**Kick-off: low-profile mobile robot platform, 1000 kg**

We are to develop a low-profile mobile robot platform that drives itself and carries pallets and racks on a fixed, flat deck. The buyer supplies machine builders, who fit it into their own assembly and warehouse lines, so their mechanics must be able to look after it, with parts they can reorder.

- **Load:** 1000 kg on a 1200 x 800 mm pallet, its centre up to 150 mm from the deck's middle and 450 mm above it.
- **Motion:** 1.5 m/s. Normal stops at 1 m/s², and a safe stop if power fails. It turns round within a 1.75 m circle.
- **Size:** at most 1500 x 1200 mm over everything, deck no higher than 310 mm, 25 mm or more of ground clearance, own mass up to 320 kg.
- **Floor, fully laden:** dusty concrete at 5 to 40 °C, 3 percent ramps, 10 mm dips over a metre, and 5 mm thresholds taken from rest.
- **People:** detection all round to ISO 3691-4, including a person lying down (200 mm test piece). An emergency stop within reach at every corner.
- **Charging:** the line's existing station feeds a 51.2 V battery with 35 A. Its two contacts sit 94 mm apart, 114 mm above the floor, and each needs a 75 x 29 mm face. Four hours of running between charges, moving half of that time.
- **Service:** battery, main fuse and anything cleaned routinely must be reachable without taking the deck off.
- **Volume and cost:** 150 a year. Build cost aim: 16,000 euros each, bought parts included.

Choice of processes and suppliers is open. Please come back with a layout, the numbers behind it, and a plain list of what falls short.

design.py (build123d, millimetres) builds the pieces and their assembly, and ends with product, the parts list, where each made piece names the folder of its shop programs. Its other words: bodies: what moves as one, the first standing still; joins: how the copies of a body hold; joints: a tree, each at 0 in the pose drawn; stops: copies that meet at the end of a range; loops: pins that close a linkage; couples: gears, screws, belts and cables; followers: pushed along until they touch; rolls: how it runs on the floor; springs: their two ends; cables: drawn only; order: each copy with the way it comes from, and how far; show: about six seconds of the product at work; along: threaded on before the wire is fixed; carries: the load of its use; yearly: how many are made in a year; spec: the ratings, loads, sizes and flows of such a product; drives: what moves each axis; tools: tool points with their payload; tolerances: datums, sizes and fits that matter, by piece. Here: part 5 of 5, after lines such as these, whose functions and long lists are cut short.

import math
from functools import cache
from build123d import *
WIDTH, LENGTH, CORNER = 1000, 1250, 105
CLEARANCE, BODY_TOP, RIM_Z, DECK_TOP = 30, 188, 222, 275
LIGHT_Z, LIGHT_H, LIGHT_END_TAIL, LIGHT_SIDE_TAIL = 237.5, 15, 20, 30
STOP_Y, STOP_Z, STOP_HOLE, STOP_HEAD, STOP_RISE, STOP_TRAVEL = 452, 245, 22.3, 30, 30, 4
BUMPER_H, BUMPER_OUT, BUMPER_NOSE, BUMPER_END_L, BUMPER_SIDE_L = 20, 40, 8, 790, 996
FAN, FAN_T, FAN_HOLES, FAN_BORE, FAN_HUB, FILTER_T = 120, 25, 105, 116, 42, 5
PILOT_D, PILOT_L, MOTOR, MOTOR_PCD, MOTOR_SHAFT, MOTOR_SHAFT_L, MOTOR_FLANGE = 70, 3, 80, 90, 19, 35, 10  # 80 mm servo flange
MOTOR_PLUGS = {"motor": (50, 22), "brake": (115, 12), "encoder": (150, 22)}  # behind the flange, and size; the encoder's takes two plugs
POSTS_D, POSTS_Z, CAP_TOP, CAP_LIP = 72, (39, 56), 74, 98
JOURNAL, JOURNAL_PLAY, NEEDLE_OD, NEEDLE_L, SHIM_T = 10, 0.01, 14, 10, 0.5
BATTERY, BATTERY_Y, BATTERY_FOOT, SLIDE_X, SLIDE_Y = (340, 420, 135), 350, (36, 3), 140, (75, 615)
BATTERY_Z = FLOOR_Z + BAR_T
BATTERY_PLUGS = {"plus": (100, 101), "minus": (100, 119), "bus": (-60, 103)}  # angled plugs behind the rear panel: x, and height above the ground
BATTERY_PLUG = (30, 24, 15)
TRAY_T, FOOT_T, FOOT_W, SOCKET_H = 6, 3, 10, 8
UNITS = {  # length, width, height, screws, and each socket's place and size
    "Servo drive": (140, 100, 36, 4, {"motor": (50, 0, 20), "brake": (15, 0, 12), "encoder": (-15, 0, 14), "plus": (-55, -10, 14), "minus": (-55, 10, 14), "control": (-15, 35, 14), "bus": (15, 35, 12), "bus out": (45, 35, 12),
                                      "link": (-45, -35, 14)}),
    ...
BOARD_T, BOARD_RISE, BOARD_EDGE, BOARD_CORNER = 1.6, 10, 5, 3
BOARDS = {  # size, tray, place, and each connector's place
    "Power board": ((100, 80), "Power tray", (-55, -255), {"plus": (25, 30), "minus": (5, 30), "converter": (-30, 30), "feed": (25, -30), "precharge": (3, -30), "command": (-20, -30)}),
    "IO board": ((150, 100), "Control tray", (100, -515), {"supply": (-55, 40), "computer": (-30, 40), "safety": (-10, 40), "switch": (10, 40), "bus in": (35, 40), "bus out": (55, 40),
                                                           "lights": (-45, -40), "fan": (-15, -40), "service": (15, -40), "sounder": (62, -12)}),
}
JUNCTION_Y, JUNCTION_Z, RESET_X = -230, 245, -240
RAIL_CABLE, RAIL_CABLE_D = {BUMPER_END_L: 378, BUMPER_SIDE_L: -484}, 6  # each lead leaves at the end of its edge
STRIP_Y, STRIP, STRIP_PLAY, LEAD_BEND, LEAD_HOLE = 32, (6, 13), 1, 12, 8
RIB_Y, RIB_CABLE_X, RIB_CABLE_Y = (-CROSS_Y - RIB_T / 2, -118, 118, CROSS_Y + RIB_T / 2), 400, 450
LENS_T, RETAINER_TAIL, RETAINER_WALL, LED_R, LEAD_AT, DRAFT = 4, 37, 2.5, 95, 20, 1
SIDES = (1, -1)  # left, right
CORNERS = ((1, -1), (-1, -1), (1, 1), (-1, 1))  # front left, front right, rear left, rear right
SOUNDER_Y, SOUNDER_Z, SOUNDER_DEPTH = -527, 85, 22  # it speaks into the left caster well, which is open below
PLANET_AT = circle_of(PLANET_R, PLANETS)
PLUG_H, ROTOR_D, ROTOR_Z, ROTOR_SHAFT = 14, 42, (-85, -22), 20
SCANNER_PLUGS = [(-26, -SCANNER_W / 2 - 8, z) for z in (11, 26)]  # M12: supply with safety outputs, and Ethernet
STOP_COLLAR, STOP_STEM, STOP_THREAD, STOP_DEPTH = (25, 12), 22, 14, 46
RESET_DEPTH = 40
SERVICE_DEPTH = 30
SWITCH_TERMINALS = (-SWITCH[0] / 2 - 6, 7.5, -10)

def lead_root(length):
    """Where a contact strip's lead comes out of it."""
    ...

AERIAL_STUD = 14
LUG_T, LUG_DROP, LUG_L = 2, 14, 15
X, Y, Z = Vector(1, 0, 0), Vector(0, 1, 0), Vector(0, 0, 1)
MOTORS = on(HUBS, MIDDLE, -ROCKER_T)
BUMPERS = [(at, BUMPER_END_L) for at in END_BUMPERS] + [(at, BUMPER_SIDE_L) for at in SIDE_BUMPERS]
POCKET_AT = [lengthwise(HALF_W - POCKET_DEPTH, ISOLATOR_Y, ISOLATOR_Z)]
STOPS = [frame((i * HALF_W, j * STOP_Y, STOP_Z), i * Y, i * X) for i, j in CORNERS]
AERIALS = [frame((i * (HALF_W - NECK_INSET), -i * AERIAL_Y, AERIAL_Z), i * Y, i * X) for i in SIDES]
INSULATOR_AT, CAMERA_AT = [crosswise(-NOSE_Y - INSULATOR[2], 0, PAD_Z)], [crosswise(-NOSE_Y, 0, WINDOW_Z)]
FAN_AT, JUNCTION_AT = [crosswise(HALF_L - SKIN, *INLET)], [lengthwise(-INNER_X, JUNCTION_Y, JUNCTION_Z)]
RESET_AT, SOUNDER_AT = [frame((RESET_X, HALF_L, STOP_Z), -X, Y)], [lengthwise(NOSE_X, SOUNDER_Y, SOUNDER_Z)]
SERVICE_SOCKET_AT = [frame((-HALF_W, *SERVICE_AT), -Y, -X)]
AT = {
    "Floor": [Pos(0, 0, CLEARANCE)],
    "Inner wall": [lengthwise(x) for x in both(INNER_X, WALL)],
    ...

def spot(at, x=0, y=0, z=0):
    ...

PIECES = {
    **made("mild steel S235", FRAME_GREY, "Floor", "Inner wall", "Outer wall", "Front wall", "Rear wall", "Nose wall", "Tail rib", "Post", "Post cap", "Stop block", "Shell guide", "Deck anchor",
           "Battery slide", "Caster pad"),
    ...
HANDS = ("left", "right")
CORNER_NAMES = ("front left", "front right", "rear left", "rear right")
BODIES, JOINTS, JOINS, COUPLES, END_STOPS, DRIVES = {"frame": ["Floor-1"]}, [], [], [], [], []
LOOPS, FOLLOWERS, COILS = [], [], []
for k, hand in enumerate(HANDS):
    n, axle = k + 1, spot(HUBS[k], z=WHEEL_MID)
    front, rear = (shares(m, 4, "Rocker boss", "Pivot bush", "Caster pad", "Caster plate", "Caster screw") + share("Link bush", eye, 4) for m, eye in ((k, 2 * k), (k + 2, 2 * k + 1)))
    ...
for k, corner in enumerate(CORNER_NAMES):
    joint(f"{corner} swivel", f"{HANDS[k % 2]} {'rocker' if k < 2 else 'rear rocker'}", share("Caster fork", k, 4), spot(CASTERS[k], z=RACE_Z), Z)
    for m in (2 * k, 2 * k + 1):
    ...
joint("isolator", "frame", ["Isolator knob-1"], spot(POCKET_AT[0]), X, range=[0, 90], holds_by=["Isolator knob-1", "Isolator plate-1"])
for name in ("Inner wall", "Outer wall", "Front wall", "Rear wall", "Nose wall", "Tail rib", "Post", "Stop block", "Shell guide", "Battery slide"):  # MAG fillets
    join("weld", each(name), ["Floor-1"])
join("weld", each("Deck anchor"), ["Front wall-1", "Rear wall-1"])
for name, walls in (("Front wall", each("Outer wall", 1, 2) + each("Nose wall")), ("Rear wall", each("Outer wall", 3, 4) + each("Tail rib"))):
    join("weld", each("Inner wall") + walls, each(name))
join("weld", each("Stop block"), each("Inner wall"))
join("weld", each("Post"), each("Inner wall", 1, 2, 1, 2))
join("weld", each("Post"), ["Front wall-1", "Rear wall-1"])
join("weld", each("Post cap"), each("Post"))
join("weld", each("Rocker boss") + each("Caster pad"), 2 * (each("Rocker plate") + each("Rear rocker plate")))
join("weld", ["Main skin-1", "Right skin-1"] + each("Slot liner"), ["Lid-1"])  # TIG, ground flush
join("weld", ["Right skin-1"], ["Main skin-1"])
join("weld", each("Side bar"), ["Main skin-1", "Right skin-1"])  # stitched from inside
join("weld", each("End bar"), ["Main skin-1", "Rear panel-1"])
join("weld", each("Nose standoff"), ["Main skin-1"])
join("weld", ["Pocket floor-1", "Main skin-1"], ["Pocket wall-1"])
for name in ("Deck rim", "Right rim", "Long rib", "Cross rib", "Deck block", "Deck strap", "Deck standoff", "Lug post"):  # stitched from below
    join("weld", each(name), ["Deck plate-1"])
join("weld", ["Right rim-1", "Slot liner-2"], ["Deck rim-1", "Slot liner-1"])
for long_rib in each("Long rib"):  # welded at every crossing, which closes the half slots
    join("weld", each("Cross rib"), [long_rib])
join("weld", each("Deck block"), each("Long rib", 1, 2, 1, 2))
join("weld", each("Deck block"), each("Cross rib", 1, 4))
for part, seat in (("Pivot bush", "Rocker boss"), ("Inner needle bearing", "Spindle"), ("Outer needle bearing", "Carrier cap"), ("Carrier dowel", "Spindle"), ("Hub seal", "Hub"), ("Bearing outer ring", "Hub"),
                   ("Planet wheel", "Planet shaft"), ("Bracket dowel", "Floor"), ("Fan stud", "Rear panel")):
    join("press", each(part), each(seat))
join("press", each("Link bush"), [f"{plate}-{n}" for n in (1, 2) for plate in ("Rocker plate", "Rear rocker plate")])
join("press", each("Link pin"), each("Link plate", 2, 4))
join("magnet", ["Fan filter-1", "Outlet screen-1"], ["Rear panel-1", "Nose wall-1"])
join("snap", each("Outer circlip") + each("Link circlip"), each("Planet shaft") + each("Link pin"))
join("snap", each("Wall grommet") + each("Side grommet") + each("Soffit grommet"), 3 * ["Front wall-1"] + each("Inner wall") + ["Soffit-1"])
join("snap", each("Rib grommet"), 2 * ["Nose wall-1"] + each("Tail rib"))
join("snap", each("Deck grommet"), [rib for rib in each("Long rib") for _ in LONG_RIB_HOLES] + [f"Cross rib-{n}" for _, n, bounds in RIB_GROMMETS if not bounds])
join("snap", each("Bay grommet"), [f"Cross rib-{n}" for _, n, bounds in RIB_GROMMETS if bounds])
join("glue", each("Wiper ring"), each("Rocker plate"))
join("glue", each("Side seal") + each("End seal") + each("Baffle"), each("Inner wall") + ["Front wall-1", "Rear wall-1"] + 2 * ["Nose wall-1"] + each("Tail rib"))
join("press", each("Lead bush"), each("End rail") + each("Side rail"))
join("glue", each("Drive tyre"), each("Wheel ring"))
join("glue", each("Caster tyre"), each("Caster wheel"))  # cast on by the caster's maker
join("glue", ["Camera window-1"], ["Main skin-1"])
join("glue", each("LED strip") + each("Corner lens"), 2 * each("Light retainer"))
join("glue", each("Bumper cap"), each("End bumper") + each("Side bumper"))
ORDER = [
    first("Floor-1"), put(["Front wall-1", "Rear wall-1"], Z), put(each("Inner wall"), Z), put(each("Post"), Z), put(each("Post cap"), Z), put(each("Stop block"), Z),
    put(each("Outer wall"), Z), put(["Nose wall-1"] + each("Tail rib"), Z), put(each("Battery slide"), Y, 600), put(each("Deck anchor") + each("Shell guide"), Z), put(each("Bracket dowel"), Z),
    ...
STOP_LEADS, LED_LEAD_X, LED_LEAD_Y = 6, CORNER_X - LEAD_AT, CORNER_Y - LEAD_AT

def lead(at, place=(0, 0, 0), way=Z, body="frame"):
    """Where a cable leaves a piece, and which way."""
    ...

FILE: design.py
def socket(name, which, k=0):
    if name in BOARDS:
        return lead(AT[name][k], (*BOARDS[name][3][which], BOARD_T))
    return lead(AT[name][k], (*UNITS[name][4][which][:2], UNITS[name][2] + SOCKET_H))


def battery(which):
    x, z = BATTERY_PLUGS[which]
    side = math.copysign(1, x)
    return lead(AT["Battery"][0], (x + side * BATTERY_PLUG[0] / 2, (BATTERY[1] + BATTERY_PLUG[1]) / 2, z - BATTERY_Z), side * X)


def isolator(i):
    x, y, z = SWITCH_TERMINALS
    return lead(POCKET_AT[0], (x, i * y, z), -X)


def pad(k):
    return lead(AT["Pad lug"][k], (0, -LUG_DROP, LUG_L))


def scanner(k, plug):
    return lead(AT["Scanner"][k], SCANNER_PLUGS[plug], -Y)


def edge(k):
    """A contact strip's lead, and the corner where it turns in toward the skin."""
    at, length = BUMPERS[k]
    return lead(at, (lead_root(length), STRIP_Y, 0), math.copysign(1, RAIL_CABLE[length]) * X), spot(at, RAIL_CABLE[length], STRIP_Y)


def service(i):
    return lead(SERVICE_SOCKET_AT[0], (i * STOP_LEADS, 0, -SERVICE_DEPTH), -Z)


def motor_plug(k, which, aside=0):
    return lead(MOTORS[k], (aside * SIDES[k], MOTOR / 2 + PLUG_H, -MOTOR_PLUGS[which][0]), Y, f"{HANDS[k]} rocker")


def stop(k, i):
    return lead(STOPS[k], (STOP_LEADS * i * CORNERS[k][0], 0, -STOP_DEPTH), -Z)


def reset(i):
    return lead(RESET_AT[0], (-i * STOP_LEADS, 0, -RESET_DEPTH), -Z)


def light(k, end):
    return lead(AT["LED strip"][k], *(((LED_R, -LEAD_AT, 0), -X), ((-LEAD_AT, LED_R, 0), -Y))[end])


def cable(d, finish, start, end, *corners):
    """A cable from one lead to another by way of corners, each bent to 3.5 diameters. Its first bend moves with its start."""
    points, through = [start[1], *map(Vector, corners), end[1]], [start]
    for k, (before, here, after) in enumerate(zip(points, points[1:], points[2:])):
        a, b = (here - before).normalized(), (after - here).normalized()
        half, body = math.radians(a.get_angle(b)) / 2, start[0] if k == 0 else end[0]
        reach, sag = 3.5 * d * math.tan(half), 3.5 * d * (1 / math.cos(half) - 1)
        bend = [(body, here - a * reach, a), (body, here + (b - a).normalized() * sag, (a + b).normalized()), (body, here + b * reach, b)]
        through += [point for point in bend if (point[1] - through[-1][1]).length > 1]
    through.append((end[0], end[1], -end[2]))
    return {"d": d, "finish": finish, "through": [[body, [round(v, 2) for v in at], [round(v, 3) for v in way]] for body, at, way in through]}


def motor_cable(k, which, d, finish, height, aside=0):
    """It arches from the motor toward the pivot, so that the rocker's swing only flexes it."""
    start, end = motor_plug(k, which, aside), socket("Servo drive", which, k)
    return cable(d, finish, start, end, *[(at.X, at.Y, height) for _, at, _ in (start, end)])


def speed_cable(k, *corners):
    """From an encoder's second output to the safety controller."""
    start = motor_plug(k, "encoder", STOP_LEADS)
    return cable(5, YELLOW, start, socket("Safety controller", f"speed {k + 1}"), (start[1].X, start[1].Y, corners[0][2]), *corners)


def edge_cable(k, *corners):
    start, turn = edge(k)
    return cable(3, DARK, start, socket("Safety controller", f"edge {k + 1}"), turn, *corners)


RED, DARK, ORANGE, GREY, YELLOW, GREEN, VIOLET = (f"{colour} plastic" for colour in ("#c0281e", "black", "#e8731a", "grey", "#e3c51c", "#2e8b4f", "#6a3d9a"))
# Rails and loads:
#   51.2 V, 16 mm2: battery with its own 100 A fuse, 63 A main fuse, isolator, distribution block. All users hang on the block, and no source but the isolator feeds it.
#   Drive bus 51.2 V, 2 x 17 A rated and 2 x 45 A for seconds, a limit set in the drives: the block's 50 A fuse and 10 mm2 through contactors 1 and 2 in series, then 6 mm2 to each servo drive's 30 A fuse.
#   The brake chopper hangs on the drives' link, behind the contactors, and takes the 1.4 kJ of a laden stop when the battery can't.
#   Precharge, 1.5 mm2: from contactor 1's output through the power board's 2 A fuse, relay and PTC to the drives' link. The 50 A fuse covers these short leads against a short circuit (EN 60204-1, 7.2.8).
#   The relay's 24 V coil (17 mA) hangs on the safety controller's output alone, and has no copper in common with the battery's side of the board.
#   The safety controller closes contactor 1, then the relay, and contactor 2 once the drives report their link charged; it reads both mirror contacts through the coils' cables.
#   Charge 58 V, 35 A, 10 mm2: pads by the charge plug, or service socket (20 A, 2.5 mm2), charge controller, the battery's side of the isolator. The controller runs on the charger's voltage, so it wakes a flat battery;
#   its relay and its diode each keep the battery off the pads, and it reports their voltage over CAN.
#   24 V, 10 A: the block's 15 A fuse, power board's 10 A fuse, converter, IO board. Its self-resetting fuses feed computer (1.3 A), safety controller with scanners, coils, drive logic and brakes (3.1 A),
#   and switch with radio (0.3 A). An outside 24 V on the service socket's other two poles feeds the safety branch through a diode, so that the brakes of a dead robot can be lifted.
#   Each motor (4 mm2), brake (24 V, 0.8 A) and encoder goes by its own cable to its servo drive.
#   The IO board switches the four LED strips (0.5 A, through deck socket and deck junction), the fan (0.16 A) and the sounder. CAN runs computer, IO board, charge controller, drives, battery.
#   Four stop buttons in series (two channels), four safety edges and both scanners go to the safety controller, which has the drives brake, and then opens contactors 1 and 2
#   and the drives' torque-off inputs. The key switch, on further cores of the stop loop's cable, resets it one way and lifts the brakes for towing the other.
#   Each encoder's second output goes to the safety controller, which picks the scanners' fields by speed and direction, and grants the computer a docking field only under 0.3 m/s.
#   Camera and inertial sensor are fed and read by the computer's USB; scanners, safety controller and radio hang on the Ethernet switch.
# The cables are tied to each other and at every grommet, and the small leads of shell and rear panel have plugs behind the skin; these and the ties are left undrawn
CABLES = [
    *[motor_cable(k, *kind) for k in range(2) for kind in (("motor", 9, ORANGE, 198), ("brake", 4, GREY, 180), ("encoder", 6, GREEN, 185, -STOP_LEADS))],
    speed_cable(0, (140, -120, 198), (140, -285, 198), (139, -330, 148), (139, -380, 148), (100, -415, 148)),
    speed_cable(1, (-120, -120, 192), (-120, -285, 192), (-121, -330, 157), (-121, -385, 157), (60, -415, 157)),
    # The stop loop and the lights, through the deck's ribs
    cable(4, YELLOW, socket("Deck junction", "stops out"), stop(1, 1), (-204, -266, STOP_Z), (-204, STOP_LEADS - STOP_Y, STOP_Z)),
    cable(4, YELLOW, stop(1, -1), stop(0, -1)),
    cable(4, YELLOW, stop(0, 1), stop(2, -1), *[(RIB_CABLE_X, j * (STOP_LEADS - STOP_Y), STOP_Z) for j in SIDES]),
    *[cable(4, YELLOW, stop(k, 1), reset(i), (RESET_X + i * STOP_LEADS, STOP_Y + STOP_LEADS, STOP_Z)) for k, i in zip((2, 3), SIDES)],
    cable(4, YELLOW, stop(3, -1), socket("Deck junction", "stops back"), (-RIB_CABLE_X / 2, STOP_Y - STOP_LEADS, STOP_Z), (-RIB_CABLE_X / 2, -194, STOP_Z)),
    cable(4, GREY, socket("Deck junction", "lights"), light(1, 1), (-196, -248, STOP_Z), (-196, -RIB_CABLE_Y, LIGHT_Z), (-LED_LEAD_X, -RIB_CABLE_Y, LIGHT_Z)),
    cable(4, GREY, light(1, 0), light(3, 1), *[(-RIB_CABLE_X, -j * LED_LEAD_Y, LIGHT_Z) for j in SIDES]),
    cable(4, GREY, light(3, 0), light(2, 1), *[(-i * LED_LEAD_X, RIB_CABLE_Y, LIGHT_Z) for i in SIDES]),
    cable(4, GREY, light(2, 0), light(0, 1), *[(RIB_CABLE_X, j * LED_LEAD_Y, LIGHT_Z) for j in SIDES]),
    # The loom in the body
    cable(8, RED, battery("plus"), socket("Fuse holder", "in"), (192, 590, 101)),
    cable(8, RED, socket("Fuse holder", "out"), isolator(1), (192, 540, 170), (192, 335, 170), (192, 272, 191), (395, 272, 191), (462, 272, 158), (460, 350, 116.5)),
    cable(8, RED, isolator(-1), socket("Distribution block", "plus 1"), (460, 335, 101.5), (462, 257, 142), (395, 257, 184), (40, 257, 186), (40, -130, 186)),
    cable(8, DARK, battery("minus"), socket("Distribution block", "minus 2"), (180, 572, 119), (180, 200, 119), (180, 100, 146), (112, 100, 146), (112, -100, 140), (30, -100, 140)),
    cable(7, RED, socket("Contactor", "out"), socket("Contactor", "in", 1), (65, -275, 155), (65, -325, 155), (135, -325, 155), (135, -235, 155)),
    cable(7, RED, socket("Distribution block", "plus 2"), socket("Contactor", "in"), (20, -130, 150), (-30, -130, 150), (-30, -235, 150), (65, -235, 150)),
    cable(6.5, RED, pad(0), socket("Charge plug", "pad plus"), (74.5, -557, 100), (74.5, -557, 178), (115, -460, 158)),
    cable(6.5, DARK, pad(1), socket("Charge plug", "pad minus"), (-74.5, -557, 100), (-74.5, -557, 197), (110, -460, 182)),
    cable(6.5, RED, socket("Charge plug", "plus"), socket("Charge controller", "pad plus"), (133, -430, 156), (133, -330, 158), (185, -330, 158), (185, -280, 158)),
    cable(6.5, DARK, socket("Charge plug", "minus"), socket("Charge controller", "pad minus"), (10, -430, 175), (10, -326, 175), (215, -326, 175), (215, -280, 175)),
    cable(6.5, RED, socket("Charge controller", "plus"), socket("Fuse holder", "charge"), (215, -210, 133), (148, -195, 133), (148, 60, 133), (202, 100, 138), (202, 560, 138)),
    cable(6.5, DARK, socket("Charge controller", "minus"), socket("Distribution block", "minus 3"), (185, -210, 180), (10, -180, 180), (10, -100, 180)),
    cable(7, ORANGE, service(-1), socket("Charge controller", "socket"), (-430, 271, 160), (-380, 271, 180), (-250, 271, 180), (-250, 60, 122), (95, 60, 122), (95, -180, 122), (245, -180, 122), (220, -245, 122)),
    cable(4, GREY, service(1), socket("IO board", "service"), (-430, 259, 160), (-380, 259, 180), (-270, 259, 180), (-270, 85, 142), (-120, 85, 142),
          (-120, -290, 142), (-120, -340, 151), (-120, -495, 151), (115, -495, 138), (115, -555, 138)),
    cable(7, ORANGE, socket("Servo drive", "link"), socket("Brake chopper", "link"), (145, -150, 120), (148, 100, 120), (245, 145, 120)),
    cable(5, DARK, socket("Distribution block", "minus 1"), socket("Servo drive", "minus"), (50, -100, 110), (50, -60, 110), (135, -60, 110), (135, -105, 110)),
    cable(5, DARK, socket("Distribution block", "minus 5"), socket("Servo drive", "minus", 1), (-30, -100, 115), (-30, -165, 115), (-135, -165, 115), (-135, -125, 115)),
    cable(5, RED, socket("Contactor", "out", 1), socket("Servo drive", "plus"), (135, -275, 145), (175, -275, 145), (175, -125, 145), (135, -125, 145)),
    cable(5, RED, socket("Contactor", "out 2", 1), socket("Servo drive", "plus", 1), (115, -275, 150), (-135, -275, 150), (-135, -105, 150)),
    cable(3, RED, socket("Distribution block", "plus 3"), socket("Power board", "plus"), (0, -130, 120), (-55, -130, 120), (-55, -225, 120), (-30, -225, 120)),
    cable(3, DARK, socket("Distribution block", "minus 4"), socket("Power board", "minus"), (-10, -100, 100), (-10, -150, 100), (-10, -150, 65), (-50, -150, 65), (-50, -225, 65)),
    cable(5, GREY, socket("Power board", "converter"), socket("Converter", "in"), (-85, -225, 120), (-85, -185, 120), (-150, -185, 120), (-150, -235, 120)),
    cable(3, RED, socket("Contactor", "out 2"), socket("Power board", "feed"), (45, -275, 125), (-30, -285, 125)),
    cable(3, RED, socket("Power board", "precharge"), socket("Servo drive", "link", 1), (-52, -285, 132), (-105, -285, 132), (-105, -80, 132), (-145, -80, 132)),
    cable(4, GREY, socket("IO board", "computer"), socket("Computer", "supply"), (70, -475, 70), (70, -505, 70), (-15, -505, 70), (-15, -400, 70), (-15, -400, 120), (-45, -400, 120)),
    cable(4, GREY, socket("IO board", "safety"), socket("Safety controller", "supply"), (90, -475, 125), (60, -475, 125), (60, -430, 125)),
    cable(4, GREY, socket("IO board", "switch"), socket("Ethernet switch", "supply"), (110, -475, 110), (110, -515, 110), (-110, -515, 110)),
    cable(4, VIOLET, socket("Computer", "bus"), socket("IO board", "bus in"), (-45, -440, 130), (65, -440, 130), (65, -475, 130), (135, -475, 130)),
    cable(5, GREEN, socket("Computer", "net"), socket("Ethernet switch", "net"), (-145, -460, 125), (-105, -460, 125), (-105, -515, 125), (-155, -515, 125)),
    cable(5, GREEN, socket("Ethernet switch", "radio"), socket("Radio", "net"), (-110, -545, 95), (-55, -545, 95)),
    cable(4, DARK, lead(CAMERA_AT[0], (0, 0, -8), -Z), socket("Computer", "camera"), (0, -460, 159), (-85, -460, 159)),
    cable(5, GREY, socket("Converter", "out"), socket("IO board", "supply"), (-150, -275, 170), (-5, -275, 170), (-5, -475, 170), (45, -475, 170)),
    cable(4, YELLOW, socket("Safety controller", "coil 1"), socket("Contactor", "coil"), (80, -400, 140), (80, -365, 140), (125, -365, 140), (125, -290, 140), (40, -290, 140), (40, -235, 140)),
    cable(4, YELLOW, socket("Safety controller", "coil 2"), socket("Contactor", "coil", 1), (100, -400, 140), (100, -370, 140), (130, -370, 140), (130, -285, 140), (80, -285, 140),
          (80, -235, 140), (110, -235, 140)),
    cable(4, YELLOW, socket("Safety controller", "drive 1"), socket("Servo drive", "control"), (120, -400, 145), (120, -160, 145), (120, -160, 100), (120, -80, 100), (175, -80, 100)),
    cable(4, YELLOW, socket("Safety controller", "drive 2"), socket("Servo drive", "control", 1), (40, -400, 140), (40, -365, 140), (-135, -365, 140), (-135, -150, 140), (-175, -150, 140)),
    cable(4, YELLOW, socket("Safety controller", "precharge"), socket("Power board", "command"), (80, -415, 190), (0, -415, 190), (0, -285, 190), (-75, -285, 190)),
    cable(5, GREEN, socket("Safety controller", "net"), socket("Ethernet switch", "safety"), (40, -415, 180), (-132, -440, 180), (-132, -515, 180)),
    cable(3, GREY, socket("IO board", "fan"), lead(FAN_AT[0], (-FAN / 2, 40, FAN_T / 2), -X), (85, -555, 100), (85, -495, 100), (-12, -490, 140), (-8, -400, 184), (-8, 95, 184), (-206, 95, 184), (-206, 200, 156),
          (-206, 610.5, 156)),
    cable(3, GREY, socket("IO board", "sounder"), lead(SOUNDER_AT[0], (0, 0, -SOUNDER_DEPTH), -Z), (162, SOUNDER_Y, SOUNDER_Z)),
    cable(4, VIOLET, socket("IO board", "bus out"), socket("Charge controller", "bus"), (155, -475, 140), (155, -415, 140), (136, -380, 140), (136, -335, 140), (155, -300, 120), (180, -255, 120)),
    cable(4, VIOLET, socket("Charge controller", "bus out"), socket("Servo drive", "bus"), (180, -235, 108), (197, -170, 108), (190, -110, 108), (205, -80, 108)),
    cable(4, VIOLET, socket("Servo drive", "bus out"), socket("Servo drive", "bus", 1), (235, -80, 150), (-145, -80, 150), (-145, -150, 150), (-205, -150, 150)),
    cable(4, VIOLET, socket("Servo drive", "bus out", 1), battery("bus"), (-235, -150, 170), (-120, -150, 170), (-120, 110, 170), (-178, 110, 112), (-178, 572, 103)),
    cable(4, DARK, socket("Inertial sensor", "data"), socket("Computer", "imu"), (0, 0, 155), (0, -85, 155), (-140, -85, 155), (-140, -400, 155), (-105, -400, 155)),
    cable(5, YELLOW, scanner(0, 0), socket("Safety controller", "scanner 1"), (370, -590.5, 144), (232, -590.5, 144), (232, -538, 130), (140, -538, 130), (140, -430, 130)),
    cable(5, GREEN, scanner(0, 1), socket("Ethernet switch", "scanner 1"), (370, -590.5, 159), (240, -590.5, 159), (240, -538, 146), (-135, -538, 146)),
    cable(5, YELLOW, scanner(1, 0), socket("Safety controller", "scanner 2"), (-370, 590.5, 144), (-300, 598, 144), (-250, 584, 103), (-200, 584, 103), (-200, 325, 103), (-216, 320, 42), (-216, 50, 42),
          (-216, 50, 145), (-140, 50, 145), (-140, -430, 145), (40, -430, 145)),
    cable(5, GREEN, scanner(1, 1), socket("Ethernet switch", "scanner 2"), (-370, 590.5, 159), (-295, 598, 159), (-245, 584, 117), (-200, 584, 117), (-200, 120, 117), (-133, 120, 162), (-133, -480, 162),
          (-160, -545, 162)),
    edge_cable(0, (-378, -603, 40), (-378, -603, 140), (-228, -603, 140), (-228, -526, 140), (120, -526, 146), (120, -430, 146)),
    edge_cable(1, (378, 603, 40), (378, 603, 114), (236, 603, 114), (236, 584, 114), (206, 584, 114), (206, 160, 114), (206, 122, 158), (122, 122, 160), (122, -375, 160), (140, -400, 168)),
    edge_cable(2, (475, 484, 40), (475, 484, 121), (420, 603, 121), (232, 603, 121), (232, 578, 121), (206, 578, 121), (206, 172, 121), (206, 130, 165), (127, 130, 165), (127, -375, 165), (80, -430, 165)),
    edge_cable(3, (-475, -484, 40), (-475, -484, 132), (-420, -596, 132), (-224, -596, 132), (-224, -531, 132), (100, -531, 138), (100, -430, 153)),
    cable(3, DARK, lead(AERIALS[0], (0, 0, -AERIAL_STUD), -Z), socket("Radio", "aerial 1"), (395, -200, 205), (395, -524, 214), (245, -524, 214), (245, -524, 124), (-25, -521, 120)),
    cable(3, DARK, lead(AERIALS[1], (0, 0, -AERIAL_STUD), -Z), socket("Radio", "aerial 2"), (-400, 200, 205), (-400, 262, 196), (-285, 262, 196), (-285, 100, 154), (-128, 100, 154), (-128, -400, 154),
          (-50, -515, 154)),
    # The deck's two cables are unplugged through the rear panel's opening, before the deck is lifted
    cable(5, YELLOW, socket("Safety controller", "stops"), socket("Deck socket", "stops out"), (60, -400, 185), (10, -400, 185), (10, 78, 190), (-184, 78, 190), (-184, 78, 92), (-192, 506.5, 92)),
    cable(4, GREY, socket("IO board", "lights"), socket("Deck socket", "lights out"), (55, -555, 125), (55, -445, 125), (2, -445, 125), (2, -445, 169), (2, 66, 178), (-192, 66, 178), (-192, 66, 100),
          (-192, 525.5, 100)),
    cable(5, YELLOW, socket("Deck junction", "stops in"), socket("Deck socket", "stops in"), (-193, -230, 249), (-193, 445, 249), (-192, 445, 140), (-192, 563.5, 140)),
    cable(4, GREY, socket("Deck junction", "lights in"), socket("Deck socket", "lights in"), (-193, -212, 241), (-193, 436, 241), (-192, 436, 130), (-192, 544.5, 130)),
]


def swivelled(angle):
    """The casters swing round whenever the robot reverses."""
    return {f"{corner} swivel": i * angle for corner, (i, _) in zip(CORNER_NAMES, CORNERS)}


def needle_seats(z):
    """A drawn cup takes its size from its seat: H6 on the seat as drawn is the 14 N6 that an HK1010 asks."""
    return {"features": [{"at": [x, y, z], "size": "H6"} for x, y in PLANET_AT]}


PAYLOAD = 1000  # kg

product = {
    "name": "Low-profile mobile robot platform, 1000 kg",
    "yearly": 150,
    "pieces": PIECES,
    "bodies": BODIES,
    "joins": JOINS,
    "joints": JOINTS,
    "stops": END_STOPS,
    "loops": LOOPS,
    "followers": FOLLOWERS,
    "springs": COILS,
    "couples": COUPLES,
    "drives": DRIVES,
    "tools": [{"on": "Deck plate-1", "at": [0, 0, DECK_TOP], "payload_kg": PAYLOAD}],
    "rolls": {"along": [0, -1, 0], "wheels": [[f"{hand} wheel", f"Drive tyre-{k + 1}"] for k, hand in enumerate(HANDS)] +
              [[f"{CORNER_NAMES[m // 2]} caster wheel {m % 2 + 1}", f"Caster tyre-{m + 1}"] for m in range(8)]},
    "cables": CABLES,
    "order": ORDER,
    "tolerances": {"Spindle": needle_seats(POSTS_Z[0] - NEEDLE_L / 2), "Carrier cap": needle_seats(POSTS_Z[1] + NEEDLE_L / 2)},
    "carries": [{"on": ["Deck plate-1"], "newtons": PAYLOAD * 9.81}],
    "spec": {"size": [WIDTH + 2 * BUMPER_OUT, LENGTH + 2 * BUMPER_OUT, DECK_TOP], "grams": 286000, "volts": 51.2, "watts": 1500},
    "show": [{"light": True, "seconds": 0.4}, {"move": {"roll": 900}, "seconds": 2}, {"move": {"roll": 790, **swivelled(180)}, "seconds": 0.8}, {"move": {"roll": -110}, "seconds": 2},
             {"move": {"roll": 0, **swivelled(360)}, "seconds": 0.8}, {"move": {"front left stop": STOP_TRAVEL}, "seconds": 0.3}, {"move": {"isolator": 90}, "seconds": 0.5}],
}
